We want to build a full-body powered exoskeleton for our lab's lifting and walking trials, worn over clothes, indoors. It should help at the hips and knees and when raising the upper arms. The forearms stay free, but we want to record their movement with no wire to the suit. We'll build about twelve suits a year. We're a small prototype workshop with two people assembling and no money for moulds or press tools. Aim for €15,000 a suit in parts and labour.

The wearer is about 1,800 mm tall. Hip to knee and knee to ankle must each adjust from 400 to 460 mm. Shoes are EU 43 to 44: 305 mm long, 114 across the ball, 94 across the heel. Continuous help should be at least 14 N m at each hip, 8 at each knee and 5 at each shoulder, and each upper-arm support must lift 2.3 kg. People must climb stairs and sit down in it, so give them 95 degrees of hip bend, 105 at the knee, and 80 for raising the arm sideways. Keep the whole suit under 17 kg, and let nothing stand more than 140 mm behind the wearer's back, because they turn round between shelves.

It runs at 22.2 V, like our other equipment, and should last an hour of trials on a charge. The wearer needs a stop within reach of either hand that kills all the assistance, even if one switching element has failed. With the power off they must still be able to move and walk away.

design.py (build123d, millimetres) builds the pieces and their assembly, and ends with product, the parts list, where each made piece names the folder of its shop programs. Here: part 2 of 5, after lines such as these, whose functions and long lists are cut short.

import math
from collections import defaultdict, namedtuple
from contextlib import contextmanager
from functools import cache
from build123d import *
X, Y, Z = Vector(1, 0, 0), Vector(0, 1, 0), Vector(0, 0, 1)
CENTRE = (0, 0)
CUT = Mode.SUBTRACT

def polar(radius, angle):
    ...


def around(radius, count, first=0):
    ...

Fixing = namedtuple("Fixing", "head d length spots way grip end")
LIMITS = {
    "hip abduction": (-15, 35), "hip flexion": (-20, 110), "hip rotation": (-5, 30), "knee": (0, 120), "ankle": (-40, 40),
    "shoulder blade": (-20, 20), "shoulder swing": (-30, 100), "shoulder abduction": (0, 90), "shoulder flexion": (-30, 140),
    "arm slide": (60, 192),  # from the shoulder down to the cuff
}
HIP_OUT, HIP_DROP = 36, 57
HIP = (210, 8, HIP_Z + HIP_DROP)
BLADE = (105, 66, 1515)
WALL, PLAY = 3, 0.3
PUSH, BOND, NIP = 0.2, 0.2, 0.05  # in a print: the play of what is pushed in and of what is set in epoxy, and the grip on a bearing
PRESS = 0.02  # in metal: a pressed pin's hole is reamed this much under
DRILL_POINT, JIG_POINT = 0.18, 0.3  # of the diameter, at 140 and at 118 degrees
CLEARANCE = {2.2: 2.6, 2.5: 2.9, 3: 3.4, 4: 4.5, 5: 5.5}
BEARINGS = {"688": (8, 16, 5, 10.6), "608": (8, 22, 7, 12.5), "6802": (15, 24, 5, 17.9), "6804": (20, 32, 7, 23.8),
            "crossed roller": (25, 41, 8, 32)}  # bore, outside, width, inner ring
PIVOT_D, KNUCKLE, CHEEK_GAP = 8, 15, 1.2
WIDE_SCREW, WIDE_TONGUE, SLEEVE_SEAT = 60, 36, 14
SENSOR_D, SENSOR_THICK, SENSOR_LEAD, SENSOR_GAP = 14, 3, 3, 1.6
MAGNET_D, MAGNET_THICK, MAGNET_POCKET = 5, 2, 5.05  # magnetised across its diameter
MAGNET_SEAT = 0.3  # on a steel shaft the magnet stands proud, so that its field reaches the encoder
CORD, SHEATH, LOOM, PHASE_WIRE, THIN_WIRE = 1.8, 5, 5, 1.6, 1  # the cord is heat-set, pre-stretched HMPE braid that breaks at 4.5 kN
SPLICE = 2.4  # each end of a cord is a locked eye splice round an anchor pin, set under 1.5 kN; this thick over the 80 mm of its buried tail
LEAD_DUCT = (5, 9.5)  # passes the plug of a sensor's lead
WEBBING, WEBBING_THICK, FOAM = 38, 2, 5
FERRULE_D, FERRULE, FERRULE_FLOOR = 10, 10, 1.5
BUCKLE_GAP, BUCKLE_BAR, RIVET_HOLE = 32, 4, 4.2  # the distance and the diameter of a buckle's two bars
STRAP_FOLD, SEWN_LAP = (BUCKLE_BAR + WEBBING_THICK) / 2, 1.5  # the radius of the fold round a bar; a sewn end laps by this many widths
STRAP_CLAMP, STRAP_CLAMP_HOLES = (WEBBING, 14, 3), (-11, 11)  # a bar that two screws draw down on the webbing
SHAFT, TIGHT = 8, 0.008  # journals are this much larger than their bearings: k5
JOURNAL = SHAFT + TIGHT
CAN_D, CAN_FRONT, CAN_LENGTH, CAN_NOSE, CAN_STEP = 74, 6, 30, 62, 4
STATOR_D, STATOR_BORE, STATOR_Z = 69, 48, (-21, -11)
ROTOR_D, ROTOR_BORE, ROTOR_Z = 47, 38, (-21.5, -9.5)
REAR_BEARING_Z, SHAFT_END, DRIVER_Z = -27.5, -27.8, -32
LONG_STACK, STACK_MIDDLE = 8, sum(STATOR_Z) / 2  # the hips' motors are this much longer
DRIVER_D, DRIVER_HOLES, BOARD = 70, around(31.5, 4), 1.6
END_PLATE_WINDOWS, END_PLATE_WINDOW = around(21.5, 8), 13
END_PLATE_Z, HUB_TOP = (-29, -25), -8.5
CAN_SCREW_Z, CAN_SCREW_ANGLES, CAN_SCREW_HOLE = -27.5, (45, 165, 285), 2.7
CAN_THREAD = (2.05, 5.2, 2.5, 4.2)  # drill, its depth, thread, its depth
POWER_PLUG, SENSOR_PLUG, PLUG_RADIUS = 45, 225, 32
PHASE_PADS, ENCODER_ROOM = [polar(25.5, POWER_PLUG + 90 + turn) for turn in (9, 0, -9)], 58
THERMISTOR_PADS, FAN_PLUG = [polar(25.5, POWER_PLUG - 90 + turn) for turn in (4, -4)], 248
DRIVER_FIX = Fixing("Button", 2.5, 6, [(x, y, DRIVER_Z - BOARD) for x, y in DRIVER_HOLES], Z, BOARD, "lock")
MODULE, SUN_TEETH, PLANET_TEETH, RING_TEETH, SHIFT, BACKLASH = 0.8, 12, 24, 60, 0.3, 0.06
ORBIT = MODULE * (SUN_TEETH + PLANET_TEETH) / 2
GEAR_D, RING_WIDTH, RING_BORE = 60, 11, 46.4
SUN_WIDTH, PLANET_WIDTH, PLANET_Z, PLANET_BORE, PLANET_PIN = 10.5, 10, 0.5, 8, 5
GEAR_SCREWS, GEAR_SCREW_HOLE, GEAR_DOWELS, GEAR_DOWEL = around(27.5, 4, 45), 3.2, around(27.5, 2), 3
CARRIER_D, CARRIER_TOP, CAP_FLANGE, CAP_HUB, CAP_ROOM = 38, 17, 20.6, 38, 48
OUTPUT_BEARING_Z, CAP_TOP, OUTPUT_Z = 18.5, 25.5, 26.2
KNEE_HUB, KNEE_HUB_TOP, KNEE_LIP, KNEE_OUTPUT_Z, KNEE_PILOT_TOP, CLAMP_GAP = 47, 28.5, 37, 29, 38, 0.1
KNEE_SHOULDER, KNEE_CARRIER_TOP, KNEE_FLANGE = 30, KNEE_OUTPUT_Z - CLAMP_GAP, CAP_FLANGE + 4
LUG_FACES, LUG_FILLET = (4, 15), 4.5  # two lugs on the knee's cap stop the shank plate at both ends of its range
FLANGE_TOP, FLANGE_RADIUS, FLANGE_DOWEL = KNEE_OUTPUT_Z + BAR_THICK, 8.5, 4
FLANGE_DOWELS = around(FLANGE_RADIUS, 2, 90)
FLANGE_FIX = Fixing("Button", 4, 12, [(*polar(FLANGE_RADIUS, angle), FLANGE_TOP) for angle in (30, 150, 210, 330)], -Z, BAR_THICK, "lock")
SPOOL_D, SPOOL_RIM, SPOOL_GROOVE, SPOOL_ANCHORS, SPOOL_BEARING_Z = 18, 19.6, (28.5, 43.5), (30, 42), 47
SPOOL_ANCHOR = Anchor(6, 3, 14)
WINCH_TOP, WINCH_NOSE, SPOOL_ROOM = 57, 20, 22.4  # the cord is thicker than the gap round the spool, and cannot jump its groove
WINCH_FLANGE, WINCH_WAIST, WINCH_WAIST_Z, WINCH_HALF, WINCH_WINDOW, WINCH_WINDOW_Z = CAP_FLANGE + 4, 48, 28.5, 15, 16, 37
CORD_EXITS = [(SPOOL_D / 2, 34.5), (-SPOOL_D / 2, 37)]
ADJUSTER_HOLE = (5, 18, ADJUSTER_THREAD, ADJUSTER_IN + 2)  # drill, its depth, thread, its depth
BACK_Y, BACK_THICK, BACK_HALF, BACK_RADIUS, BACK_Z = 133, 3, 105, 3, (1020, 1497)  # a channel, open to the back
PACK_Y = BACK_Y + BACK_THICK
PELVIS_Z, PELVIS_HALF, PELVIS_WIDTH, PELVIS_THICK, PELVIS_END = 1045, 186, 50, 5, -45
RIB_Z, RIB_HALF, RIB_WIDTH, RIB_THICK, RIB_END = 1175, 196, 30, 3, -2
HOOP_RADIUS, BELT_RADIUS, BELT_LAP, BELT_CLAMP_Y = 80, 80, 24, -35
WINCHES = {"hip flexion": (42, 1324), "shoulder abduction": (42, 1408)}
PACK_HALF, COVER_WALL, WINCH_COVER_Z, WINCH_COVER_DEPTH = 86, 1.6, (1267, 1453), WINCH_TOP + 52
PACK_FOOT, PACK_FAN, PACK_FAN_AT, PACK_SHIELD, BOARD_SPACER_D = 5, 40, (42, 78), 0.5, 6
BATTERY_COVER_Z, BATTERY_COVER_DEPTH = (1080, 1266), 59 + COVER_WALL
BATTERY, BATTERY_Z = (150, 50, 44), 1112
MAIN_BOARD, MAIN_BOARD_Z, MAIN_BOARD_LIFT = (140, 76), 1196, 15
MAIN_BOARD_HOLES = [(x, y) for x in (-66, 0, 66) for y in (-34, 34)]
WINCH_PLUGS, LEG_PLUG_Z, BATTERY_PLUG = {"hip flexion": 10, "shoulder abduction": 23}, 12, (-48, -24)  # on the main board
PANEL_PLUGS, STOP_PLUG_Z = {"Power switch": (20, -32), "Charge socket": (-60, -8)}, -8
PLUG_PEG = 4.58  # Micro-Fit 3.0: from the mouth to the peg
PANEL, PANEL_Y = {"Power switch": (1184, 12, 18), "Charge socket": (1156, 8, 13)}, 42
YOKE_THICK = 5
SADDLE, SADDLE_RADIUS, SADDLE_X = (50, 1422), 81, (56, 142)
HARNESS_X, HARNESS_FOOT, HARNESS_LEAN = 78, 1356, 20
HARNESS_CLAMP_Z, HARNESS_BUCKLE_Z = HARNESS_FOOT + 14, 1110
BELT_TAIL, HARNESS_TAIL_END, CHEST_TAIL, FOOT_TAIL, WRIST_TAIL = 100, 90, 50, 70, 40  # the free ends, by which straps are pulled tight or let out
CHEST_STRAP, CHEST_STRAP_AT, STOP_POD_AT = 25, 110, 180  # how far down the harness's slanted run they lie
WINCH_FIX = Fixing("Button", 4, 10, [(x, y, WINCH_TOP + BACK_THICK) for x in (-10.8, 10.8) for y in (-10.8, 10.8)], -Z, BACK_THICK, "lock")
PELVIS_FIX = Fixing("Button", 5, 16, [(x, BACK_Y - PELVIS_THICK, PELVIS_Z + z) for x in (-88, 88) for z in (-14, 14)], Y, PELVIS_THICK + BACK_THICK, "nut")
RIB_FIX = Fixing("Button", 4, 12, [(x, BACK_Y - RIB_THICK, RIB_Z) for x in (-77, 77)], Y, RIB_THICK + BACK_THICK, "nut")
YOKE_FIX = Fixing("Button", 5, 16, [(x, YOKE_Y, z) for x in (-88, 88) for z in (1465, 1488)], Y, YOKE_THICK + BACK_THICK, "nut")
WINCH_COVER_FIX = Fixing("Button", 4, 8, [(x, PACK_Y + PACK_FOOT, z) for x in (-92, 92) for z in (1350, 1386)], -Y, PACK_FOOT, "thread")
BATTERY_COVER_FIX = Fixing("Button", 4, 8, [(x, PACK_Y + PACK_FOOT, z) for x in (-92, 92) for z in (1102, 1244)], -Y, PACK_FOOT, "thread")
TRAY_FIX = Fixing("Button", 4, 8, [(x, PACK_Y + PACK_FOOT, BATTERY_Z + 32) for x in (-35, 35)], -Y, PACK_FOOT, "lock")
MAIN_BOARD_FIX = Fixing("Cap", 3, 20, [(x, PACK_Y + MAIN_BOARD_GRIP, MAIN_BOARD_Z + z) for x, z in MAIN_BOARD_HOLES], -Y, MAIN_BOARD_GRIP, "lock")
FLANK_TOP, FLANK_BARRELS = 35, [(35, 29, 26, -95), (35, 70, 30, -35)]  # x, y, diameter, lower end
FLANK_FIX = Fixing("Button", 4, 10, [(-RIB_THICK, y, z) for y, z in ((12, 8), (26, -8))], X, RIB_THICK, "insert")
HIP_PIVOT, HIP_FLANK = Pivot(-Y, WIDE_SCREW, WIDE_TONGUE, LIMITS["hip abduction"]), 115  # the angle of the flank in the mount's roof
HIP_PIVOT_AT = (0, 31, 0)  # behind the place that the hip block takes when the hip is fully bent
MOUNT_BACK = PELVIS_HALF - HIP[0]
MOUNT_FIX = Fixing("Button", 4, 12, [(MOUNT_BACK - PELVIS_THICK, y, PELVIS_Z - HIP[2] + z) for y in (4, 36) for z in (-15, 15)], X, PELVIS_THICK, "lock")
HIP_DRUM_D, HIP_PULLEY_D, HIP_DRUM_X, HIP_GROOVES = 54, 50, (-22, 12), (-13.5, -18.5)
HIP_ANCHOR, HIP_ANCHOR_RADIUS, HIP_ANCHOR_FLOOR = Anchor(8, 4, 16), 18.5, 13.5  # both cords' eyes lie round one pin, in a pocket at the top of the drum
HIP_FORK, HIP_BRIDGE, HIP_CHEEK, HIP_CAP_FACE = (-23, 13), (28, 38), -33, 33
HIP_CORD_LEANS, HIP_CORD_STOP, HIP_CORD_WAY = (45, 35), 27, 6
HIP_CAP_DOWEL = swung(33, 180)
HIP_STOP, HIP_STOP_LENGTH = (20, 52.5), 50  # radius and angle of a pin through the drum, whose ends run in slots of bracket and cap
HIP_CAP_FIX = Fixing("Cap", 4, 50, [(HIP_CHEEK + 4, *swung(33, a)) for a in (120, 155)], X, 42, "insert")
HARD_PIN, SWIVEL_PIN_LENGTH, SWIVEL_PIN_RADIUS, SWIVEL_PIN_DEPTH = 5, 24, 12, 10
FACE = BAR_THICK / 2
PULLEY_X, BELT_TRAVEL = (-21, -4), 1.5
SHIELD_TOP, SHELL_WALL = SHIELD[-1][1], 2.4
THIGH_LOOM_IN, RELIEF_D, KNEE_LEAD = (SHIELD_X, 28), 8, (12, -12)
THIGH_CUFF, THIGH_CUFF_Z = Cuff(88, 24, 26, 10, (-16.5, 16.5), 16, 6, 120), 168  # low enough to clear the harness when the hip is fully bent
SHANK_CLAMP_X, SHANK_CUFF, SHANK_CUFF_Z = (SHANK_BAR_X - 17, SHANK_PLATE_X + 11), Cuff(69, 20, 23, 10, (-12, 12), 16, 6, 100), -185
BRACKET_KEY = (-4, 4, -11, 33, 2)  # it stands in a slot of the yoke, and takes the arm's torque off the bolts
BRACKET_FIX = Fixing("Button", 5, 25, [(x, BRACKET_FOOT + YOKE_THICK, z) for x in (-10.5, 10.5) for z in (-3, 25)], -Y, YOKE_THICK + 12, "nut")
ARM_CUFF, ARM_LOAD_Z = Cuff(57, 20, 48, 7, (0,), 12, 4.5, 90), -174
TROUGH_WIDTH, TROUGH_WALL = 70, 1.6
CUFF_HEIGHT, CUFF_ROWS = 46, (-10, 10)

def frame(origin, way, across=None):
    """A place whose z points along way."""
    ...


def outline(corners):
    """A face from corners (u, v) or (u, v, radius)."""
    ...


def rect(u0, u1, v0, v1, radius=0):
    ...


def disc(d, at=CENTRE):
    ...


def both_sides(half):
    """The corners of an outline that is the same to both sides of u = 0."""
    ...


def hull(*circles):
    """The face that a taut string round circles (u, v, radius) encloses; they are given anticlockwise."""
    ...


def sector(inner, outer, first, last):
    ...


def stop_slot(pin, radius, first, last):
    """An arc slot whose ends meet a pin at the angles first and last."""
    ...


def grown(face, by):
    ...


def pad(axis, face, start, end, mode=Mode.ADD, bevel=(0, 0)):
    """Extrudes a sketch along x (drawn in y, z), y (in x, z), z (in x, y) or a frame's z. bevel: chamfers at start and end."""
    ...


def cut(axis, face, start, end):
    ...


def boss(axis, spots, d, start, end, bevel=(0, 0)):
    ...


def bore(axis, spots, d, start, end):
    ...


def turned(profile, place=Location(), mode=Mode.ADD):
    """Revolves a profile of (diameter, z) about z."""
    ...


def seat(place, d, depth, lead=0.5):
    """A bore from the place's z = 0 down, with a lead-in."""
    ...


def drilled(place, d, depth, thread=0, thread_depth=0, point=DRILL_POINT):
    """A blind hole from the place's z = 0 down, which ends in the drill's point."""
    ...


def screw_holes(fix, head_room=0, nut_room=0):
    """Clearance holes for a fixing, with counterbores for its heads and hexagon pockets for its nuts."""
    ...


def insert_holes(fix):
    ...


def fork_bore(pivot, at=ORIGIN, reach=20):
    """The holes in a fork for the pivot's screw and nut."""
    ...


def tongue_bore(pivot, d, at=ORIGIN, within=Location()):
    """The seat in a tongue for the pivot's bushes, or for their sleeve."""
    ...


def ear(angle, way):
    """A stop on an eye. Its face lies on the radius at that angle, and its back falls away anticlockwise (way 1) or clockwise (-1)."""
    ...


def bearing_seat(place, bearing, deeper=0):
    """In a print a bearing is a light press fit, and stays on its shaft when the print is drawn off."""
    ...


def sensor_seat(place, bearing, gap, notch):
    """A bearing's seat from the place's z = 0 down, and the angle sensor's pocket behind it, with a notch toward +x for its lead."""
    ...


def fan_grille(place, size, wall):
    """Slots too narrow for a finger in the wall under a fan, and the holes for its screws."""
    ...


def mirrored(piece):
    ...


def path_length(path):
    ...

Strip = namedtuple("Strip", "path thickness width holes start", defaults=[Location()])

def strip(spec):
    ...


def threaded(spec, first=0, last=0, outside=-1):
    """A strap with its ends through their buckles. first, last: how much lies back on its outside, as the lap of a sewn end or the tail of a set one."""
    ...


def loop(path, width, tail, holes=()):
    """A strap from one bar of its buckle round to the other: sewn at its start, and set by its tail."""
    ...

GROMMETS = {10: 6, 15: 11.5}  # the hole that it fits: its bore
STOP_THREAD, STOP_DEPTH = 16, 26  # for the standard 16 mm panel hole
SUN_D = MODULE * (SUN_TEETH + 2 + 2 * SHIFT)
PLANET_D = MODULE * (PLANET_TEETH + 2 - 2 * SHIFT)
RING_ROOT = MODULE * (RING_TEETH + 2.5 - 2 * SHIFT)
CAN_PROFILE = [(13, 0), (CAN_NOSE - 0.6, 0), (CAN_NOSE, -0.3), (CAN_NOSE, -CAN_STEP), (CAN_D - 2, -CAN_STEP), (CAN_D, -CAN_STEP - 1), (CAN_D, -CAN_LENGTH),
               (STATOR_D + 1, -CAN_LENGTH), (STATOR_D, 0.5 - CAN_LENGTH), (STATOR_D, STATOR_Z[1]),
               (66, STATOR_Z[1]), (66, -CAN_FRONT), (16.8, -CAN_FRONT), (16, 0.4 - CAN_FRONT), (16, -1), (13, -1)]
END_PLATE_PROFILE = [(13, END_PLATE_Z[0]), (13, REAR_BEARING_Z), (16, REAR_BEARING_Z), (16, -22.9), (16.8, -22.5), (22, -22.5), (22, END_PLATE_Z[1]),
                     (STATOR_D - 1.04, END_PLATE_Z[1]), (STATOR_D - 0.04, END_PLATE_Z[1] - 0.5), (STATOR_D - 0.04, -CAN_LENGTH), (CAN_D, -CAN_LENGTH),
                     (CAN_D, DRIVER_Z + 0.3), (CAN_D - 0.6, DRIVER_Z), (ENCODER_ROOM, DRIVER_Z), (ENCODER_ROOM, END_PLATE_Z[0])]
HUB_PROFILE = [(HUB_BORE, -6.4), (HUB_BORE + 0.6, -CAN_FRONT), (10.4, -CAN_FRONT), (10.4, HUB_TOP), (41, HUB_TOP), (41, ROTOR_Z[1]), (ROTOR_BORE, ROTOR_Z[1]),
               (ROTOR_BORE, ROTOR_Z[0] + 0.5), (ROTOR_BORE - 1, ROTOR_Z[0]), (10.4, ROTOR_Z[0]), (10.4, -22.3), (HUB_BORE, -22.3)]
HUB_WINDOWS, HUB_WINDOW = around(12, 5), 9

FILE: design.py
GEAR_CAP_PROFILE = [(CAP_ROOM, RING_WIDTH), (GEAR_D, RING_WIDTH), (GEAR_D, CAP_FLANGE - 0.3), (GEAR_D - 0.6, CAP_FLANGE), (CAP_HUB, CAP_FLANGE), (CAP_HUB, CAP_TOP - 0.5),
                    (CAP_HUB - 1, CAP_TOP), (32.8, CAP_TOP), (32, CAP_TOP - 0.4), (32, OUTPUT_BEARING_Z), (28, OUTPUT_BEARING_Z), (28, 17.5), (CAP_ROOM, 17.5)]
KNEE_BEARING = BEARINGS["crossed roller"]
KNEE_BEARING_TOP, KNEE_CAP_Z, KNEE_SEAT = OUTPUT_BEARING_Z + KNEE_BEARING[2], OUTPUT_BEARING_Z + CLAMP_GAP, KNEE_BEARING[1] - 2 * TIGHT
KNEE_CAP_PROFILE = [(KNEE_SEAT + 0.8, KNEE_CAP_Z), (GEAR_D, KNEE_CAP_Z), (GEAR_D, FLANGE_TOP - 0.3), (GEAR_D - 0.6, FLANGE_TOP), (42, FLANGE_TOP), (42, KNEE_HUB_TOP),
                    (KNEE_LIP, KNEE_HUB_TOP), (KNEE_LIP, KNEE_BEARING_TOP), (KNEE_SEAT, KNEE_BEARING_TOP), (KNEE_SEAT, KNEE_CAP_Z + 0.4)]
BEARING_FLANGE_PROFILE = [(CAP_ROOM, RING_WIDTH), (GEAR_D, RING_WIDTH), (GEAR_D, OUTPUT_BEARING_Z), (KNEE_LIP, OUTPUT_BEARING_Z), (KNEE_LIP, CARRIER_TOP + 0.4),
                          (40, CARRIER_TOP + 0.4), (40, CARRIER_TOP - 2), (CAP_ROOM, RING_WIDTH + 2)]
SPOOL_HOUSING_PROFILE = [(CAP_HUB + 0.9, CAP_FLANGE), (GEAR_D, CAP_FLANGE), (GEAR_D, WINCH_FLANGE), (WINCH_WAIST, WINCH_FLANGE), (WINCH_WAIST, WINCH_TOP),
                         (BEARINGS["608"][1] + 0.02, WINCH_TOP), (BEARINGS["608"][1] + 0.02, SPOOL_BEARING_Z), (SPOOL_ROOM, SPOOL_BEARING_Z - 0.5),
                         (SPOOL_ROOM, CAP_TOP + 0.8), (SPOOL_ROOM + 1, CAP_TOP + 0.3), (CAP_HUB + 0.1, CAP_TOP + 0.3), (CAP_HUB + 0.1, CAP_FLANGE + 0.4)]


def stub(z, width, shoulder=10.4, way=1):
    """The profile of an 8 mm journal that starts at z, to the axis."""
    return [(shoulder, z), (JOURNAL, z), (JOURNAL, z + way * (width - 0.4)), (SHAFT - 0.8, z + way * width), (0, z + way * width)]


def carrier_base(journal, shoulder, top):
    return [(0, RING_WIDTH), (CARRIER_D - 0.6, RING_WIDTH), (CARRIER_D, RING_WIDTH + 0.3), (CARRIER_D, CARRIER_TOP), (shoulder, CARRIER_TOP), (shoulder, OUTPUT_BEARING_Z),
            (journal, OUTPUT_BEARING_Z), (journal, top - 0.4)]


KNEE_CARRIER_PROFILE = carrier_base(KNEE_BEARING[0] + 2 * TIGHT, KNEE_SHOULDER, KNEE_CARRIER_TOP) + [
    (KNEE_BEARING[0] - 0.8, KNEE_CARRIER_TOP), (SHAFT - 0.04, KNEE_CARRIER_TOP), (SHAFT - 0.04, KNEE_PILOT_TOP - 0.4), (SHAFT - 0.8, KNEE_PILOT_TOP), (0, KNEE_PILOT_TOP)]
WINCH_CARRIER_PROFILE = carrier_base(BEARINGS["6804"][0] + TIGHT, 23, OUTPUT_Z) + [
    (SPOOL_RIM, OUTPUT_Z), (SPOOL_RIM, SPOOL_BEARING_Z - 0.6), (10.4, SPOOL_BEARING_Z - 0.6), *stub(SPOOL_BEARING_Z, 7)]
SUN_PROFILE = [(0, SHAFT_END), (SHAFT - 0.8, SHAFT_END), (JOURNAL, SHAFT_END + 0.4), (JOURNAL, 0), (SUN_D, 0), (SUN_D, SUN_WIDTH - 0.4), (SUN_D - 0.8, SUN_WIDTH), (0, SUN_WIDTH)]
MOTOR_SHAFT_TOP = FACE - PULLEY_X[0]
MOTOR_SHAFT_PROFILE = SUN_PROFILE[:3] + [(JOURNAL, MOTOR_SHAFT_TOP - 0.4), (SHAFT - 0.8, MOTOR_SHAFT_TOP), (0, MOTOR_SHAFT_TOP)]
PLANET_PROFILE = [(PLANET_BORE, 0), (PLANET_D - 0.6, 0), (PLANET_D, 0.3), (PLANET_D, PLANET_WIDTH - 0.3), (PLANET_D - 0.6, PLANET_WIDTH), (PLANET_BORE + 0.8, PLANET_WIDTH),
                  (PLANET_BORE, PLANET_WIDTH - 0.4)]
RING_PROFILE = [(RING_BORE, 0), (GEAR_D, 0), (GEAR_D, RING_WIDTH), (RING_BORE, RING_WIDTH)]


def tooth_flank(teeth, shift, root_d, tip_d, thinner):
    """Points (radius, angle from the tooth's middle) up an involute flank of 20 degrees."""
    pressure, pitch = math.radians(20), MODULE * teeth / 2
    base = pitch * math.cos(pressure)
    involute = lambda angle: math.tan(angle) - angle
    half = lambda r: math.degrees((math.pi / 2 + 2 * shift * math.tan(pressure)) / teeth - thinner / (2 * pitch) + involute(pressure) - involute(math.acos(base / max(r, base))))
    start = max(base, root_d / 2)
    radii = [start, (start + tip_d / 2) / 2, tip_d / 2]
    return [(r, half(r)) for r in ([root_d / 2] if start > root_d / 2 else []) + radii]


def gear_face(teeth, shift, root_d, tip_d, thinner):
    """A spur gear's section, with a tooth on +x."""
    flank, edges = tooth_flank(teeth, shift, root_d, tip_d, thinner), []
    for k in range(teeth):
        middle = 360 / teeth * k
        up, down = ([polar(r, middle + side * a) for r, a in flank] for side in (-1, 1))
        for points in (up, down):
            edges += [Edge.make_line(*points[:2])] * (len(points) > 3) + [Edge.make_three_point_arc(*points[-3:])]
        edges.append(Edge.make_three_point_arc(up[-1], polar(tip_d / 2, middle), down[-1]))
        edges.append(Edge.make_line(down[0], polar(flank[0][0], middle + 360 / teeth - flank[0][1])))
    return Face(Wire(edges))


def cut_teeth(teeth, shift, tip_d, width):
    cut("z", disc(tip_d + 4) - gear_face(teeth, shift, tip_d - 4.5 * MODULE, tip_d + 0.1, BACKLASH), 0, width)


def magnet_pocket(z, way, depth=MAGNET_THICK):
    bore(frame((0, 0, z), way), CENTRE, MAGNET_POCKET, -depth, 0)


def stretched(profile, longer):
    """A motor piece's profile for a longer stack."""
    return [(d, z - longer if z < STACK_MIDDLE else z) for d, z in profile]


def make_motor_can(longer=0):
    with BuildPart() as part:
        turned(stretched(CAN_PROFILE, longer))
        bore("z", GEAR_SCREWS, 3, -CAN_FRONT, 0)
        bore("z", GEAR_DOWELS, GEAR_DOWEL - PRESS, -CAN_FRONT, 0)
        for angle in CAN_SCREW_ANGLES:
            bore(frame((0, 0, CAN_SCREW_Z - longer), polar(1, angle)), CENTRE, CAN_SCREW_HOLE, 30, CAN_D)
    return part.part


def make_long_motor_can():
    return make_motor_can(LONG_STACK)


def make_motor_end_plate():
    with BuildPart() as part:
        turned(END_PLATE_PROFILE)
        bore("z", END_PLATE_WINDOWS, END_PLATE_WINDOW, *END_PLATE_Z)
        bore("z", DRIVER_HOLES, DRIVER_FIX.d, DRIVER_Z, END_PLATE_Z[1])
        for angle in CAN_SCREW_ANGLES:
            drilled(frame((*polar(STATOR_D / 2, angle), CAN_SCREW_Z), polar(1, angle)), *CAN_THREAD)
    return part.part


def make_rotor_hub(longer=0):
    with BuildPart() as part:
        turned(stretched(HUB_PROFILE, longer))
        bore("z", HUB_WINDOWS, HUB_WINDOW, ROTOR_Z[0] - longer, HUB_TOP)
    return part.part


def make_long_rotor_hub():
    return make_rotor_hub(LONG_STACK)


def make_sun_shaft(longer=0):
    with BuildPart() as part:
        turned(stretched(SUN_PROFILE, longer))
        cut_teeth(SUN_TEETH, SHIFT, SUN_D, SUN_WIDTH)
        magnet_pocket(SHAFT_END - longer, -Z, MAGNET_SEAT)
    return part.part


def make_long_sun_shaft():
    return make_sun_shaft(LONG_STACK)


def make_motor_shaft():
    with BuildPart() as part:
        turned(MOTOR_SHAFT_PROFILE)
        magnet_pocket(SHAFT_END, -Z, MAGNET_SEAT)
    return part.part


def make_planet_gear():
    with BuildPart() as part:
        turned(PLANET_PROFILE)
        cut_teeth(PLANET_TEETH, -SHIFT, PLANET_D, PLANET_WIDTH)
    return part.part


def ring_gaps():
    return gear_face(RING_TEETH, -SHIFT, RING_BORE - 0.2, RING_ROOT, -BACKLASH)


def make_ring_gear():
    with BuildPart() as part:
        turned(RING_PROFILE)
        cut("z", ring_gaps(), 0, RING_WIDTH)
        bore("z", GEAR_SCREWS, GEAR_SCREW_HOLE, 0, RING_WIDTH)
        bore("z", GEAR_DOWELS, GEAR_DOWEL, 0, RING_WIDTH)
    return part.part


def make_gear_cap():
    with BuildPart() as part:
        turned(GEAR_CAP_PROFILE)
        bore("z", GEAR_SCREWS, GEAR_SCREW_HOLE, RING_WIDTH, CAP_FLANGE)
        bore("z", GEAR_DOWELS, GEAR_DOWEL, RING_WIDTH, CAP_FLANGE)
    return part.part


def lug_relief(side):
    """What is milled from the knee cap's rim on one side of its lugs."""
    face = LUG_FACES[side > 0]
    with BuildSketch() as sketch:
        add(rect(*sorted((face, side * 36)), -36, 36))
        add(disc(KNEE_HUB), mode=CUT)
        fillet([v for v in sketch.vertices() if abs(v.X - face) < 0.01 and abs(v.Y) < GEAR_D / 2], LUG_FILLET)
    return sketch.face()


def make_knee_cap():
    with BuildPart() as part:
        turned(KNEE_CAP_PROFILE)
        cut("z", [rect(-36, LUG_FACES[0], -36, 36), rect(LUG_FACES[1], 36, -36, 36)], KNEE_HUB_TOP, FLANGE_TOP)
        cut("z", [lug_relief(side) for side in (-1, 1)], KNEE_FLANGE, KNEE_HUB_TOP)
        bore("z", GEAR_SCREWS, GEAR_SCREW_HOLE, KNEE_CAP_Z, KNEE_FLANGE)
        bore("z", GEAR_DOWELS, GEAR_DOWEL, KNEE_CAP_Z, KNEE_FLANGE)
    return part.part


def make_bearing_flange():
    with BuildPart() as part:
        turned(BEARING_FLANGE_PROFILE)
        bore("z", GEAR_SCREWS, GEAR_SCREW_HOLE, RING_WIDTH, OUTPUT_BEARING_Z)
        bore("z", GEAR_DOWELS, GEAR_DOWEL, RING_WIDTH, OUTPUT_BEARING_Z)
    return part.part


BLIND_M4 = (3.3, 10.5, 4, 8.5)  # drill, its depth, thread, its depth
FLANGE_DOWEL_HOLE = (FLANGE_DOWEL - 0.2, 7.2, FLANGE_DOWEL - PRESS, 6.5)


def make_knee_carrier():
    with BuildPart() as part:
        turned(KNEE_CARRIER_PROFILE)
        bore("z", around(ORBIT, 3), PLANET_PIN - PRESS, RING_WIDTH, OUTPUT_BEARING_Z)
        for x, y, _ in FLANGE_FIX.spots:
            drilled(Pos(x, y, KNEE_CARRIER_TOP), *BLIND_M4)
        for x, y in FLANGE_DOWELS:
            drilled(Pos(x, y, KNEE_CARRIER_TOP), *FLANGE_DOWEL_HOLE)
        magnet_pocket(KNEE_PILOT_TOP, Z)
    return part.part


def cord_groove(pitch_d, z, width, outside):
    turned([(pitch_d - CORD, z - width / 2), (outside + 2, z - width / 2), (outside + 2, z + width / 2), (pitch_d - CORD, z + width / 2)], mode=CUT)


def anchor_mouth(pitch_d, anchor):
    """The diameter of the funnel over which a cord leaves its anchor's hole, and the radius of the drum at which its rim lies."""
    d = anchor.hole + 1
    return d, round(math.sqrt((pitch_d - CORD) ** 2 - d ** 2) / 2, 1)


def anchor_hole(pitch_d, z, anchor, ways):
    """A hole across a drum, which takes a cord's eye, and the seat of the pin that crosses it. ways: where cords leave it."""
    bore("x", (0, z), anchor.hole, -pitch_d, pitch_d)
    bore("y", (0, z), anchor.pin - PRESS, -pitch_d, pitch_d)
    for way in ways:
        cord_mouth(pitch_d, z, anchor, way)


def cord_mouth(pitch_d, z, anchor, way):
    d, rim = anchor_mouth(pitch_d, anchor)
    turned([(0, pitch_d), (d, pitch_d), (d, rim), (0, rim - JIG_POINT * d)], frame((0, 0, z), way), CUT)


def make_winch_carrier():
    with BuildPart() as part:
        turned(WINCH_CARRIER_PROFILE)
        bore("z", around(ORBIT, 3), PLANET_PIN - PRESS, RING_WIDTH, CARRIER_TOP)
        cord_groove(SPOOL_D, sum(SPOOL_GROOVE) / 2, SPOOL_GROOVE[1] - SPOOL_GROOVE[0], SPOOL_RIM)
        for z, way in zip(SPOOL_ANCHORS, (X, -X)):
            anchor_hole(SPOOL_D, z, SPOOL_ANCHOR, [way])
    return part.part


def spool_waist():
    return rect(-WINCH_HALF, WINCH_NOSE, -WINCH_HALF, WINCH_HALF)


def make_spool_housing():
    """It leads the motor's heat into the back plate. The cords are threaded and wound through its window."""
    with BuildPart() as part:
        turned(SPOOL_HOUSING_PROFILE)
        cut("z", disc(GEAR_D) - spool_waist(), WINCH_WAIST_Z, WINCH_TOP)
        bore("x", (0, WINCH_WINDOW_Z), WINCH_WINDOW, -WINCH_HALF, 0)
        for y, z in CORD_EXITS:
            drilled(frame((WINCH_NOSE, y, z), X), *ADJUSTER_HOLE)
        bore("z", GEAR_SCREWS, GEAR_SCREW_HOLE, CAP_FLANGE, WINCH_FLANGE)
        for x, y, _ in WINCH_FIX.spots:
            drilled(Pos(x, y, WINCH_TOP), *BLIND_M4)
    return part.part


DRIVER_PLACE = frame((0, 0, DRIVER_Z), -Z, polar(1, POWER_PLUG))


def on_driver(spots):
    return [tuple((DRIVER_PLACE.inverse() * Pos(*spot)).position)[:2] for spot in spots]


def make_driver_board():
    with BuildPart() as part:
        boss("z", CENTRE, DRIVER_D, 0, BOARD)
        bore("z", on_driver(DRIVER_HOLES), 2.7, 0, BOARD)
        bore("z", on_driver(PHASE_PADS), PHASE_WIRE, 0, BOARD)
        bore("z", on_driver(THERMISTOR_PADS), THIN_WIRE, 0, BOARD)
    return part.part


# ================================================================ back frame, covers and harness

BACK_WEB = BACK_HALF - BACK_THICK - BACK_RADIUS
BACK_FLANGE = [(18, BACK_Z[0], 6), (26, 1050, 10), (26, 1150, 10), (18, 1180, 10), (18, BACK_Z[1], 6)]  # deepest where the hips' torque comes in
BACK_WINDOWS = [(*window, 6) for window in (
    (-76, 76, 1032, 1078), (-80, -7, 1088, 1135), (7, 80, 1088, 1135), (-80, -44, 1141, 1155), (44, 80, 1141, 1155), (-26, 26, 1141, 1155),
    (-68, -7, 1169, 1223), (7, 68, 1169, 1223), (-78, -7, 1238, 1258), (7, 78, 1238, 1258), (-80, -7, 1268, 1302), (7, 80, 1268, 1302),
    (-21, 21, 1311, 1337), (-58, 58, 1346, 1386), (-21, 21, 1395, 1421), (-78, 78, 1430, 1485))]
YOKE_OUTLINE = [(98, 1456, 8), (124, 1496, 10), (124, 1554, 8), (86, 1554, 8), (62, 1497, 20)]
PACK_NOTCH = (15, 46)


def winch_place(name):
    x, z = WINCHES[name]
    return frame((x, PACK_Y + WINCH_TOP, z), -Y, X)


def across_back(spots):
    return [(x, z) for x, _, z in spots]


def both_hands(spots):
    return [(side * x, z) for x, z in spots for side in (1, -1)]


BACK_CLEAR_HOLES = both_hands(across_back((winch_place(name) * Pos(spot)).position for name in WINCHES for spot in WINCH_FIX.spots))
BACK_HOLES = {CLEARANCE[WINCH_FIX.d]: BACK_CLEAR_HOLES + across_back(RIB_FIX.spots), CLEARANCE[YOKE_FIX.d]: across_back(PELVIS_FIX.spots + YOKE_FIX.spots)}
YOKE_BRACKET_HOLES = both_hands([(BLADE[0] + x, BLADE[2] + z) for x, _, z in BRACKET_FIX.spots])
CLAMP_SCREW = 4
BACK_THREADS = [(spot, fix.d) for fix in (WINCH_COVER_FIX, BATTERY_COVER_FIX, TRAY_FIX, MAIN_BOARD_FIX) for spot in across_back(fix.spots)]
BACK_THREADS += [(spot, CLAMP_SCREW) for spot in both_hands([(HARNESS_X + x, HARNESS_CLAMP_Z) for x in STRAP_CLAMP_HOLES])]


def back_web():
    with BuildSketch() as sketch:
        add(rect(-BACK_WEB, BACK_WEB, *BACK_Z))
        add([rect(*window) for window in BACK_WINDOWS], mode=CUT)
    return sketch.face()


def back_flange():
    bent = BACK_THICK + BACK_RADIUS
    return outline([(bent, BACK_Z[0]), *BACK_FLANGE, (bent, BACK_Z[1])])


def make_back_plate():
    with BuildPart() as part:
        pad("z", Pos(BACK_WEB, BACK_THICK + BACK_RADIUS) * sector(BACK_RADIUS, BACK_RADIUS + BACK_THICK, -90, 0), *BACK_Z)
        pad("x", back_flange(), BACK_HALF - BACK_THICK, BACK_HALF)
        mirror(about=Plane.YZ)
        pad("y", back_web(), 0, BACK_THICK)
        for d, spots in BACK_HOLES.items():
            bore("y", spots, d, 0, BACK_THICK)
        cut("y", [disc(d, spot) for spot, d in BACK_THREADS], 0, BACK_THICK)
    return part.part


YOKE_WINDOW = (-66, 66, 1466, 1486, 9)


def make_shoulder_yoke():
    with BuildPart() as part:
        pad("y", outline(both_sides(YOKE_OUTLINE)), 0, YOKE_THICK)
        cut("y", rect(*YOKE_WINDOW), 0, YOKE_THICK)
        cut("y", [Pos(*spot) * grown(rect(*BRACKET_KEY), PUSH / 2) for spot in both_hands([(BLADE[0], BLADE[2])])], 0, YOKE_THICK)
        bore("y", across_back(YOKE_FIX.spots) + YOKE_BRACKET_HOLES, CLEARANCE[YOKE_FIX.d], 0, YOKE_THICK)
    return part.part


def hoop(half, end, thickness, width, inside, side_holes, back_holes):
    """A U round the wearer's back, from its left end. inside: how far its outer face lies within the frame's hoop. Holes: (y or x, z, diameter)."""
    radius = HOOP_RADIUS - inside - thickness / 2
    path = [BACK_Y - HOOP_RADIUS - end, (radius, 90), 2 * (half - HOOP_RADIUS), (radius, 90), BACK_Y - HOOP_RADIUS - end]
    length = path_length(path)
    holes = [(at, z, d) for y, z, d in side_holes for at in (y - end, length - y + end)] + [(length / 2 + x, z, d) for x, z, d in back_holes]
    return Strip(path, thickness, width, holes)


MOUNT_SPOTS = [(HIP[1] + y, HIP[2] + z - PELVIS_Z) for _, y, z in MOUNT_FIX.spots]
PELVIS_SPOTS = [(x, z - PELVIS_Z) for x, z in across_back(PELVIS_FIX.spots)]
BELT_SPOTS = [(BELT_CLAMP_Y, z) for z in STRAP_CLAMP_HOLES]
PELVIS_HOOP = hoop(PELVIS_HALF, PELVIS_END, PELVIS_THICK, PELVIS_WIDTH, 0, [(*spot, 4.5) for spot in MOUNT_SPOTS] + [(*spot, CLAMP_SCREW) for spot in BELT_SPOTS],
                   [(*spot, 5.5) for spot in PELVIS_SPOTS] + [(x, 0, 30) for x in (-60, -20, 20, 60)])
RIB_NOTCHES = [(x, MAIN_BOARD_Z + z - RIB_Z, 6) for x, z in MAIN_BOARD_HOLES if z < 0]  # room for the tips of the main board's screws
RIB_HOOP = hoop(RIB_HALF, RIB_END, RIB_THICK, RIB_WIDTH, 0, [(y, z, 4.5) for _, y, z in FLANK_FIX.spots], [(x, 0, 4.5) for x, _, _ in RIB_FIX.spots] + RIB_NOTCHES)

WAIST_PAD_END, WAIST_PAD_THICK = PELVIS_END + BELT_LAP + 1, 8
WAIST_PAD = hoop(PELVIS_HALF, WAIST_PAD_END, WAIST_PAD_THICK, 64, PELVIS_THICK, [(*spot, 9) for spot in MOUNT_SPOTS], [(*spot, 11) for spot in PELVIS_SPOTS])
BELT_X_MIDDLE = PELVIS_HALF - PELVIS_THICK - WEBBING_THICK / 2
BELT_FRONT = PELVIS_END - BELT_RADIUS
BELT_HALF = threaded(Strip([BELT_LAP, (BELT_RADIUS, -90), BELT_X_MIDDLE - BELT_RADIUS - BUCKLE_GAP / 2], WEBBING_THICK, WEBBING,
                           [(PELVIS_END + BELT_LAP - y, z, CLEARANCE[CLAMP_SCREW]) for y, z in BELT_SPOTS]), last=BELT_TAIL, outside=1)
HARNESS_RADIUS, CHEST_RADIUS = SADDLE_RADIUS + WEBBING_THICK / 2, 150
CHEST_START = Vector(*SADDLE) + polar(HARNESS_RADIUS, 180 - HARNESS_LEAN)
CHEST_BEND = (CHEST_RADIUS - polar(CHEST_RADIUS, HARNESS_LEAN)[0], polar(CHEST_RADIUS, HARNESS_LEAN)[1])
CHEST_RUN = (CHEST_START.X - CHEST_BEND[0] - BELT_FRONT + WEBBING_THICK) / polar(1, HARNESS_LEAN)[1]
CHEST_DROP = CHEST_START.Y - polar(CHEST_RUN, HARNESS_LEAN)[0] - CHEST_BEND[1] - HARNESS_BUCKLE_Z - BUCKLE_GAP / 2
HARNESS_PATH = [SADDLE[1] - HARNESS_FOOT, (HARNESS_RADIUS, 180 - HARNESS_LEAN), CHEST_RUN, (CHEST_RADIUS, HARNESS_LEAN), CHEST_DROP]
HARNESS_CLAMPS = (HARNESS_CLAMP_Z - HARNESS_FOOT, path_length(HARNESS_PATH[:2]) + STOP_POD_AT)  # the stop button can go on either strap
HARNESS_STRAP = threaded(Strip(HARNESS_PATH, WEBBING_THICK, WEBBING, [(at, z, CLEARANCE[CLAMP_SCREW]) for at in HARNESS_CLAMPS for z in STRAP_CLAMP_HOLES]), last=SEWN_LAP * WEBBING)
HARNESS_TAIL = threaded(Strip([HARNESS_BUCKLE_Z - BUCKLE_GAP / 2 - PELVIS_Z + WEBBING / 2], WEBBING_THICK, WEBBING, []), first=HARNESS_TAIL_END)
CHEST_HALF = threaded(Strip([HARNESS_X + WEBBING / 2 - BUCKLE_GAP / 2], WEBBING_THICK, CHEST_STRAP, []), first=CHEST_TAIL)
STOP_POD, STOP_POD_FOOT, STOP_BUTTON_Z, STOP_LEAD_Z = (WEBBING, 48, 33), 7.5, 18.5, 6
POD_FIX = Fixing("Button", CLAMP_SCREW, 10, [(x, 0, -WEBBING_THICK - STRAP_CLAMP[2]) for x in STRAP_CLAMP_HOLES], Z, WEBBING_THICK + STRAP_CLAMP[2], "lock")
SADDLE_THICK = 8
SHOULDER_PAD = Strip([5, (SADDLE_RADIUS - SADDLE_THICK / 2, 180 - HARNESS_LEAN), 5], SADDLE_THICK, SADDLE_X[1] - SADDLE_X[0], [])
BACK_PAD_THICK, BATTERY_PAD = 10, 8


def make_pelvis_hoop():
    return strip(PELVIS_HOOP)


def make_rib_hoop():
    return strip(RIB_HOOP)


def make_waist_pad():
    return strip(WAIST_PAD)


def make_belt_strap():
    return strip(BELT_HALF)


def make_harness_strap():
    return strip(HARNESS_STRAP)


def make_harness_tail():
    return strip(HARNESS_TAIL)


def make_chest_strap():
    return strip(CHEST_HALF)


def make_strap_clamp():
    length, width, thickness = STRAP_CLAMP
    with BuildPart() as part:
        pad("z", rect(-length / 2, length / 2, -width / 2, width / 2, 4), 0, thickness)
        bore("z", [(x, 0) for x in STRAP_CLAMP_HOLES], CLEARANCE[CLAMP_SCREW], 0, thickness)
    return part.part


def make_stop_pod():
    """It stands on the harness at z = 0, on the chest, where the wearer sees the stop button and reaches it with either hand."""
    half, end, height = STOP_POD[0] / 2, STOP_POD[1] / 2, STOP_POD[2]
    with BuildPart() as part:
        pad("z", rect(-half, half, -end, end, 4), 0, height, bevel=(0, 1.5))
        cut("z", grown(rect(-half, half, -end, end, 4), -SHELL_WALL), 0, height - SHELL_WALL)
        pad("z", [rect(*sorted((x - math.copysign(4.5, x), math.copysign(half - 1, x))), -4.5, 4.5, 1) for x in STRAP_CLAMP_HOLES], 0, STOP_POD_FOOT)
        bore("y", (0, STOP_BUTTON_Z), STOP_THREAD + PLAY, 0, end)
        cut("y", hull((0, -RELIEF_D, RELIEF_D / 2), (0, STOP_LEAD_Z, RELIEF_D / 2)), -end, 0)
        bore("z", [spot[:2] for spot in POD_FIX.spots], POD_FIX.d + 1, 0, STOP_POD_FOOT)
    return part.part


def make_shoulder_pad():
    return strip(SHOULDER_PAD)


BACK_PAD_OUTLINE = [(88, RIB_Z + RIB_WIDTH / 2 + 1, 15), (88, 1352, 15), (58.5, 1352, 3), (58.5, 1410, 5), (46, 1410, 3), (46, 1446, 15)]


def make_back_pad():
    with BuildPart() as part:
        pad("y", outline(both_sides(BACK_PAD_OUTLINE)), -BACK_PAD_THICK, 0)
        bore("y", BACK_CLEAR_HOLES, 8.5, -BACK_PAD_THICK, 0)
    return part.part


BATTERY_PAD_OUTLINE = (-60, 60, -15, 15, 4)  # squeezed 2 mm, it holds the battery in its tray


def make_battery_pad():
    with BuildPart() as part:
        pad("y", rect(*BATTERY_PAD_OUTLINE), -BATTERY_PAD, 0)
    return part.part


def cover_shell(span, depth, fix):
    """An open box against the back plate, with a foot for each screw."""
    pad("y", rect(-PACK_HALF, PACK_HALF, *span, 14), 0, depth, bevel=(0, 1.4))
    for x, _, z in fix.spots:
        pad("y", rect(*sorted((math.copysign(PACK_HALF - 2, x), x + math.copysign(6, x))), z - 8, z + 8, 3), 0, fix.grip)
    cut("y", grown(rect(-PACK_HALF, PACK_HALF, *span, 14), -COVER_WALL), 0, depth - COVER_WALL)
    bore("y", across_back(fix.spots), CLEARANCE[fix.d], 0, fix.grip)


WINCH_LEAD_Y = 18


def winch_lead_z(name):
    """Where a joint sensor's lead passes the winch cover's side."""
    return WINCHES[name][1] + (-31 if name == "hip flexion" else 31)


def pack_fan_place(side):
    return Pos(side * PACK_FAN_AT[0], PACK_FAN_AT[1], WINCH_COVER_Z[0] + COVER_WALL)


WINCH_VENTS = [(x - 2, x + 2, 58, 98, 1.9) for x in range(-64, 65, 8)]


def make_winch_cover():
    """Two fans in its floor blow up past the four motors and their drivers."""
    with BuildPart() as part:
        cover_shell(WINCH_COVER_Z, WINCH_COVER_DEPTH, WINCH_COVER_FIX)
        for name, (x, z) in WINCHES.items():
            bore("y", both_hands([(x + u, z + v) for u, v in [CENTRE] + around(13, 6, 30)]), 7, WINCH_COVER_DEPTH - COVER_WALL, WINCH_COVER_DEPTH)
            cut("x", rect(-5, WINCH_TOP - CORD_EXITS[0][1] + 6, z - 15, z + 15, 4), -PACK_HALF, PACK_HALF)
            cut("x", rect(-5, WINCH_LEAD_Y + 3, winch_lead_z(name) - 3, winch_lead_z(name) + 3, 2), -PACK_HALF, PACK_HALF)
        cut("z", rect(-PACK_NOTCH[0], PACK_NOTCH[0], -5, PACK_NOTCH[1], 4), WINCH_COVER_Z[0], WINCH_COVER_Z[0] + WALL)
        cut("z", [rect(*vent) for vent in WINCH_VENTS], WINCH_COVER_Z[1] - WALL, WINCH_COVER_Z[1])
        for side in (-1, 1):
            fan_grille(pack_fan_place(side), PACK_FAN, COVER_WALL)
    return part.part


LEG_LOOM_Z, STOP_LOOM_Z = MAIN_BOARD_Z + LEG_PLUG_Z, MAIN_BOARD_Z + STOP_PLUG_Z
LEG_LOOM_Y = MAIN_BOARD_LIFT + BOARD + 3
BATTERY_VENTS = [(x - 2, x + 2, 1220, 1250, 1.9) for x in range(-48, 49, 12)]


def make_battery_cover():
    with BuildPart() as part:
        cover_shell(BATTERY_COVER_Z, BATTERY_COVER_DEPTH, BATTERY_COVER_FIX)
        for z, thread, _ in PANEL.values():
            bore("x", (PANEL_Y, z), thread + PLAY, 0, PACK_HALF)
        cut("x", rect(-5, LEG_LOOM_Y + 4, STOP_LOOM_Z - 4, STOP_LOOM_Z + 4, 3), -PACK_HALF, 0)
        cut("z", rect(-PACK_NOTCH[0], PACK_NOTCH[0], -5, PACK_NOTCH[1], 4), BATTERY_COVER_Z[1] - WALL, BATTERY_COVER_Z[1])
        cut("x", rect(-5, LEG_LOOM_Y + 4, LEG_LOOM_Z - 4, LEG_LOOM_Z + 4, 3), -PACK_HALF, PACK_HALF)
        cut("y", [rect(*vent) for vent in BATTERY_VENTS], BATTERY_COVER_DEPTH - COVER_WALL, BATTERY_COVER_DEPTH)
    return part.part


def make_pack_shield():
    """A metal wall between the wearer and the battery and main board. It fills the battery cover's mouth, and is bonded all round the back plate's windows."""
    with BuildPart() as part:
        pad("y", grown(rect(-PACK_HALF, PACK_HALF, *BATTERY_COVER_Z, 14), -COVER_WALL - PLAY), 0, PACK_SHIELD)
        for fix, d in ((TRAY_FIX, CLEARANCE[TRAY_FIX.d]), (MAIN_BOARD_FIX, BOARD_SPACER_D + 1), (RIB_FIX, 10)):
            bore("y", across_back(fix.spots), d, 0, PACK_SHIELD)
    return part.part


def make_battery_tray():
    half, high = BATTERY[0] / 2 + PLAY, BATTERY[2] / 2 + PLAY
    with BuildPart() as part:
        pad("y", rect(-half - 2, half + 2, BATTERY_Z - high - 2, BATTERY_Z + high + 2, 3), PACK_SHIELD, 26)
        pad("y", [rect(x - 8, x + 8, BATTERY_Z, z + 7, 3) for x, z in across_back(TRAY_FIX.spots)], PACK_SHIELD, TRAY_FIX.grip)
        cut("y", rect(-half, half, BATTERY_Z - high, BATTERY_Z + high), WALL, 26)
        bore("y", across_back(TRAY_FIX.spots), CLEARANCE[TRAY_FIX.d], 0, TRAY_FIX.grip)
    return part.part


def make_main_board():
    with BuildPart() as part:
        pad("z", rect(-MAIN_BOARD[0] / 2, MAIN_BOARD[0] / 2, -MAIN_BOARD[1] / 2, MAIN_BOARD[1] / 2), 0, BOARD)
        bore("z", MAIN_BOARD_HOLES, 3.2, 0, BOARD)
        pegs = [(x, MAIN_BOARD[1] / 2 - PLUG_PEG) for x in WINCH_PLUGS.values()] + [(MAIN_BOARD[0] / 2 - PLUG_PEG, LEG_PLUG_Z)]
        bore("z", both_hands(pegs), 3, 0, BOARD)
    return part.part


# ================================================================ cuffs: the origin is the middle of the face that they are screwed to

CUFF_TIP = 4  # the shell tapers to this from its root


def cuff_spots(cuff):
    return [(y, z) for y in cuff.columns for z in CUFF_ROWS]


def cuff_fix(cuff, face=0, y=0, z=0):
    grip = cuff.screw - cuff.reach
    return Fixing("Button", 4, cuff.screw, [(face - grip, y + u, z + v) for u, v in cuff_spots(cuff)], X, grip, "lock")


def cuff_strap(cuff):
    """A leg's buckle lies opposite the shell, the arm's in the front side."""
    bend, back, side = (cuff.half - cuff.flat - WEBBING_THICK / 2, 90), 2 * cuff.flat, cuff.side
    opened, across = (side, back) if cuff == ARM_CUFF else (back, side)
    path = [(opened - BUCKLE_GAP) / 2, bend, across, bend, opened, bend, across, bend, (opened - BUCKLE_GAP) / 2]
    middle = path_length(path[:2]) + cuff.flat if cuff == ARM_CUFF else path_length(path) / 2
    return loop(path, WEBBING, cuff.tail, [(middle + y, z, 9.5) for y, z in cuff_spots(cuff)])


def cuff_depth(cuff):
    return 2 * (cuff.half - cuff.flat) + cuff.side


def cuff_wrap(cuff):
    """How far from its back the shell reaches round the limb."""
    return cuff_depth(cuff) / 2 - (20.5 if cuff == ARM_CUFF else 0)


def cuff_liner(cuff):
    radius = cuff.half - cuff.flat
    side, bend = cuff_wrap(cuff) - radius - cuff.root + CUFF_TIP, (radius - WEBBING_THICK - CUFF_TIP - FOAM / 2, 90)
    path = [side, bend, 2 * cuff.flat, bend, side]
    return Strip(path, FOAM, CUFF_HEIGHT, [(path_length(path) / 2 + y, z, 9.5) for y, z in cuff_spots(cuff)])


def cuff_shell(cuff):
    radius, wrap = cuff.half - cuff.flat, cuff_wrap(cuff)
    with BuildPart() as part:
        for back, inside, mode in ((WEBBING_THICK, WEBBING_THICK, Mode.ADD), (WEBBING_THICK + cuff.root, WEBBING_THICK + CUFF_TIP, CUT)):
            half = cuff.half - inside
            pad("z", outline([(-back, -half, radius - inside), (-back, half, radius - inside), (-wrap, half), (-wrap, -half)]), -CUFF_HEIGHT / 2, CUFF_HEIGHT / 2, mode)
        boss("x", cuff_spots(cuff), 9, -WEBBING_THICK, 0)
        screw_holes(cuff_fix(cuff), head_room=4)
    return part.part


def trough(inside, thickness, width):
    """A layer of the arm's trough, that far within the outside of the strap."""
    cuff, lip, within = ARM_CUFF, 3, inside + thickness / 2
    bend = (cuff.half - cuff.flat - within, 90)
    return Strip([lip, bend, 2 * cuff.flat, bend, lip], thickness, width, [], frame((lip - cuff_depth(cuff) + cuff.half - cuff.flat, cuff.half - within, 0), Z, -X))


TROUGH_LINER = trough(WEBBING_THICK + TROUGH_WALL, FOAM, TROUGH_WIDTH + 4)


def make_arm_trough():
    return strip(trough(WEBBING_THICK, TROUGH_WALL, TROUGH_WIDTH))


def make_trough_liner():
    return strip(TROUGH_LINER)


def make_thigh_cuff():
    return cuff_shell(THIGH_CUFF)


def make_shank_cuff():
    return cuff_shell(SHANK_CUFF)


def make_arm_cuff():
    return cuff_shell(ARM_CUFF)


def make_thigh_liner():
    return strip(cuff_liner(THIGH_CUFF))


def make_shank_liner():
    return strip(cuff_liner(SHANK_CUFF))


def make_arm_liner():
    return strip(cuff_liner(ARM_CUFF))


def make_thigh_strap():
    return strip(cuff_strap(THIGH_CUFF))


def make_shank_strap():
    return strip(cuff_strap(SHANK_CUFF))


def make_arm_strap():
    return strip(cuff_strap(ARM_CUFF))


# ================================================================ flank and hip

FLANK_BODY = [(0, 2, 2), (30, 2, 3), (34, 70), (0, 70, 2)]
FLANK_BODY_Z = (-42, FLANK_TOP - 4)
FLANK_HOLLOW = [(4.5, -39.5, 2), (67.5, -39.5, 2), (67.5, 28.5, 2), (4.5, 28.5, 2), (4.5, 14, 2), (32, 14, 2), (32, -14, 2), (4.5, -14, 2)]


@cache
def make_flank_block_l():
    """Its long barrel guides the lead of the hip's sensor, and its short one the hip's two cord sheaths."""
    with BuildPart() as part:
        pad("z", outline(FLANK_BODY), *FLANK_BODY_Z, bevel=(1, 1))
        cut("x", outline(FLANK_HOLLOW), 0, 27.5)
        for x, y, d, end in FLANK_BARRELS:
            boss("z", (x, y), d, end, FLANK_TOP, bevel=(1.5, 1.5))
        pad("z", rect(30, 44, FLANK_BARRELS[0][1], FLANK_BARRELS[1][1]), FLANK_BARRELS[1][3], FLANK_TOP)
        for (x, y, d, end), hole in zip(FLANK_BARRELS, GROMMETS):
            seat(frame((x, y, FLANK_TOP), Z), hole, FLANK_TOP - end, lead=2.5)
            wide = d - 2 * SHELL_WALL  # the barrel is hollow between its ends
            turned([(hole, end + 8), (wide, end + 14), (wide, FLANK_TOP - 14), (hole, FLANK_TOP - 8)], Pos(x, y, 0), CUT)
            bore("z", (x, y), hole + 5, end - 10, end)
        insert_holes(FLANK_FIX)
    return part.part


def make_flank_block_r():
    return mirrored(make_flank_block_l())


MOUNT_CHEEK = ((0, 0, KNUCKLE), (-2, 20, 6), (MOUNT_BACK + 2, 24, 2), (MOUNT_BACK + 2, -13, 2))
MOUNT_FOOT_X, MOUNT_FOOT_Y, MOUNT_LIP = (MOUNT_BACK, MOUNT_BACK + 8), (-5, 45), 6


MOUNT_PAD = (-28, -38)  # between these heights the bracket's cheek meets the mount, when the leg swings in


@cache
def make_hip_mount_l():
    """Two lips take the hoop between them, and pass the hip's torque into its edges."""
    middle, half, gap = HIP_PIVOT_AT[1], HIP_PIVOT.length / 2 + 2, HIP_PIVOT.tongue / 2 + CHEEK_GAP
    low, high = (PELVIS_Z - HIP[2] + side * (PELVIS_WIDTH / 2 + PUSH) for side in (-1, 1))
    wall = MOUNT_FOOT_X[1]
    upper, lower = (tuple(Vector(HIP_OUT + HIP_CHEEK, z).rotate(Axis.Z, HIP_PIVOT.limits[0]))[:2] for z in MOUNT_PAD)
    with BuildPart() as part:
        pad("y", hull(*MOUNT_CHEEK), middle - half, middle + half, bevel=(1, 1))
        pad("x", rect(*MOUNT_FOOT_Y, low - MOUNT_LIP, high + MOUNT_LIP, 3), MOUNT_BACK - PELVIS_THICK, wall)
        cut("x", rect(*MOUNT_FOOT_Y, low, high), MOUNT_BACK - PELVIS_THICK, MOUNT_BACK)
        room = outline([(wall, -40), (30, -40), (30, 40), polar(44, HIP_FLANK), polar(KNUCKLE, HIP_FLANK), (wall, 0)])
        cut("y", [room, disc(2 * KNUCKLE + 3)], middle - gap, middle + gap)
        pad("y", outline([(wall, lower[1]), lower, upper, (wall, upper[1] + 2)]), middle - HIP_PIVOT.tongue / 2, MOUNT_FOOT_Y[1] - 3)
        fork_bore(HIP_PIVOT, HIP_PIVOT_AT, reach=30)
        insert_holes(MOUNT_FIX)
    return part.part


def make_hip_mount_r():
    return mirrored(make_hip_mount_l())


def hip_cords():
    """Where each cord leaves the hip drum; z points along it."""
    return [frame((x, *polar(HIP_PULLEY_D / 2, angle - lean)), (0, *polar(1, 90 - lean))) for x, angle, lean in zip(HIP_GROOVES, (180, 0), HIP_CORD_LEANS)]


def hip_stop_slot():
    (radius, angle), (back, forward) = HIP_STOP, LIMITS["hip flexion"]
    return stop_slot(HARD_PIN, radius, angle - forward, angle - back)


HIP_BRIDGE_ARC = (-18, 114)  # the bridge spans the drum between these angles
HIP_TONGUE_Y = (HIP_PIVOT_AT[1] - HIP_PIVOT.tongue / 2, HIP_PIVOT_AT[1] + HIP_PIVOT.tongue / 2)
HIP_NECK, HIP_NECK_X = [(-10, 30), (34, 0), (HIP_TONGUE_Y[1], 24, 10), (HIP_TONGUE_Y[1], 52), (HIP_TONGUE_Y[0], 52)], -19  # it joins the eye to cheek and bridge
HIP_STOP_X = (HIP_FORK[0] - 7.5, HIP_FORK[0] - 7.5 + HIP_STOP_LENGTH)


@cache
def make_hip_bracket_l():
    """The origin is on the flexion axis."""
    cheek, pivot = HIP_CHEEK, Vector(HIP_PIVOT_AT) + (-HIP_OUT, 0, HIP_DROP)
    with BuildPart() as part:
        boss("x", CENTRE, 2 * HIP_BRIDGE[0] + 3, cheek, HIP_GROOVES[0] + 2.4, bevel=(1, 0))  # its rim keeps the cords in their grooves
        pad("x", outline(HIP_NECK), cheek, HIP_NECK_X)
        bore("y", (-HIP_OUT, HIP_DROP), 2 * KNUCKLE + 2, -HIP_BRIDGE[1], HIP_TONGUE_Y[0])
        pad("x", sector(*HIP_BRIDGE, *HIP_BRIDGE_ARC), cheek, HIP_FORK[1])
        pad("y", hull((-HIP_OUT, HIP_DROP, KNUCKLE), (cheek + 2, 33, 2), (HIP_NECK_X - 2, 33, 2), (HIP_NECK_X - 8, HIP_DROP - 4, 8)), *HIP_TONGUE_Y)
        pad("y", Pos(-HIP_OUT, HIP_DROP) * ear(HIP_FLANK - HIP_PIVOT.limits[1], -1), *HIP_TONGUE_Y)
        for cord in hip_cords():
            boss(cord, CENTRE, FERRULE_D + 4, 19, HIP_CORD_STOP + 7, bevel=(0, 0.6))
        bore("x", CENTRE, 2 * HIP_BRIDGE[0], *HIP_FORK)
        for cord in hip_cords():
            bore(cord, CENTRE, HIP_CORD_WAY, 0, 19)
            cut(cord, rect(-3, 9, -5.5, 5.5), 0, 9.5)  # the cord passes this notch as the wound drum goes in
            bore(cord, CENTRE, SPLICE + 0.6, 0, HIP_CORD_STOP)
            bore(cord, CENTRE, FERRULE_D + BOND, HIP_CORD_STOP, HIP_CORD_STOP + 3 * FERRULE)
        bearing_seat(frame((HIP_FORK[0], 0, 0), X), "608")
        bore("x", CENTRE, 17, cheek + 1.5, HIP_FORK[0])
        bore("x", CENTRE, 6, cheek, HIP_FORK[0])
        cut("x", hip_stop_slot(), HIP_STOP_X[0] - 0.5, HIP_FORK[0])
        tongue_bore(HIP_PIVOT, SLEEVE_SEAT, pivot)
        screw_holes(HIP_CAP_FIX, head_room=22)
        bore("x", HIP_CAP_DOWEL, 4 + BOND, HIP_FORK[1] - 9, HIP_FORK[1])
    return part.part


def make_hip_bracket_r():
    return mirrored(make_hip_bracket_l())


HIP_SENSOR_X = HIP_FORK[1] + BEARINGS["608"][2] + SENSOR_GAP
HIP_CAP_TAIL = 56
HIP_CAP_OUTLINE = ((-2, 0, 25), (HIP_CAP_TAIL - 19, -3, 19))
HIP_CAP_HOLLOW = (40, -4), 25
HIP_CAP_FLANGE = (10, HIP_BRIDGE[1], -18, 100)


@cache
def make_hip_cap_l():
    with BuildPart() as part:
        pad("x", hull(*HIP_CAP_OUTLINE), HIP_FORK[1], HIP_CAP_FACE, bevel=(0, 4))
        pad("x", sector(*HIP_CAP_FLANGE), HIP_FORK[1], HIP_FORK[1] + 11)
        sensor_seat(frame((HIP_FORK[1], 0, 0), -X, Y), "608", SENSOR_GAP, LEAD_DUCT[1])
        cut("y", rect(HIP_SENSOR_X, HIP_SENSOR_X + LEAD_DUCT[0], -LEAD_DUCT[1] / 2, LEAD_DUCT[1] / 2), SENSOR_D / 2 - 2, HIP_CAP_TAIL)
        cut("x", hip_stop_slot(), HIP_FORK[1], HIP_STOP_X[1] + 0.5)
        bore("x", *HIP_CAP_HOLLOW, HIP_FORK[1], HIP_SENSOR_X + LEAD_DUCT[0] + 2)
        insert_holes(HIP_CAP_FIX)
        bore("x", HIP_CAP_DOWEL, 4 + PUSH, HIP_FORK[1], HIP_FORK[1] + 8.6)
    return part.part


def make_hip_cap_r():
    return mirrored(make_hip_cap_l())


HIP_DRUM_PROFILE = [*stub(HIP_FORK[0], 7, 12, -1)[::-1], (12, HIP_DRUM_X[0]), (HIP_DRUM_D - 0.6, HIP_DRUM_X[0]), (HIP_DRUM_D, HIP_DRUM_X[0] + 0.3),
                    (HIP_DRUM_D, HIP_DRUM_X[1] - 0.5), (HIP_DRUM_D - 1, HIP_DRUM_X[1]), (12, HIP_DRUM_X[1]), *stub(HIP_FORK[1], 7.5, 12)]
HIP_FLAT_START, GROOVE, HIP_ANCHOR_Z = -10, 3.5, sum(HIP_GROOVES) / 2  # each cord lies 205 to 345 degrees round the drum
HIP_ANCHOR_SEAT = (HIP_ANCHOR.pin - 0.2, HIP_ANCHOR.length + 1.5, HIP_ANCHOR.pin - PRESS, HIP_ANCHOR.length + 0.5)  # drill, its depth, reamer, its depth
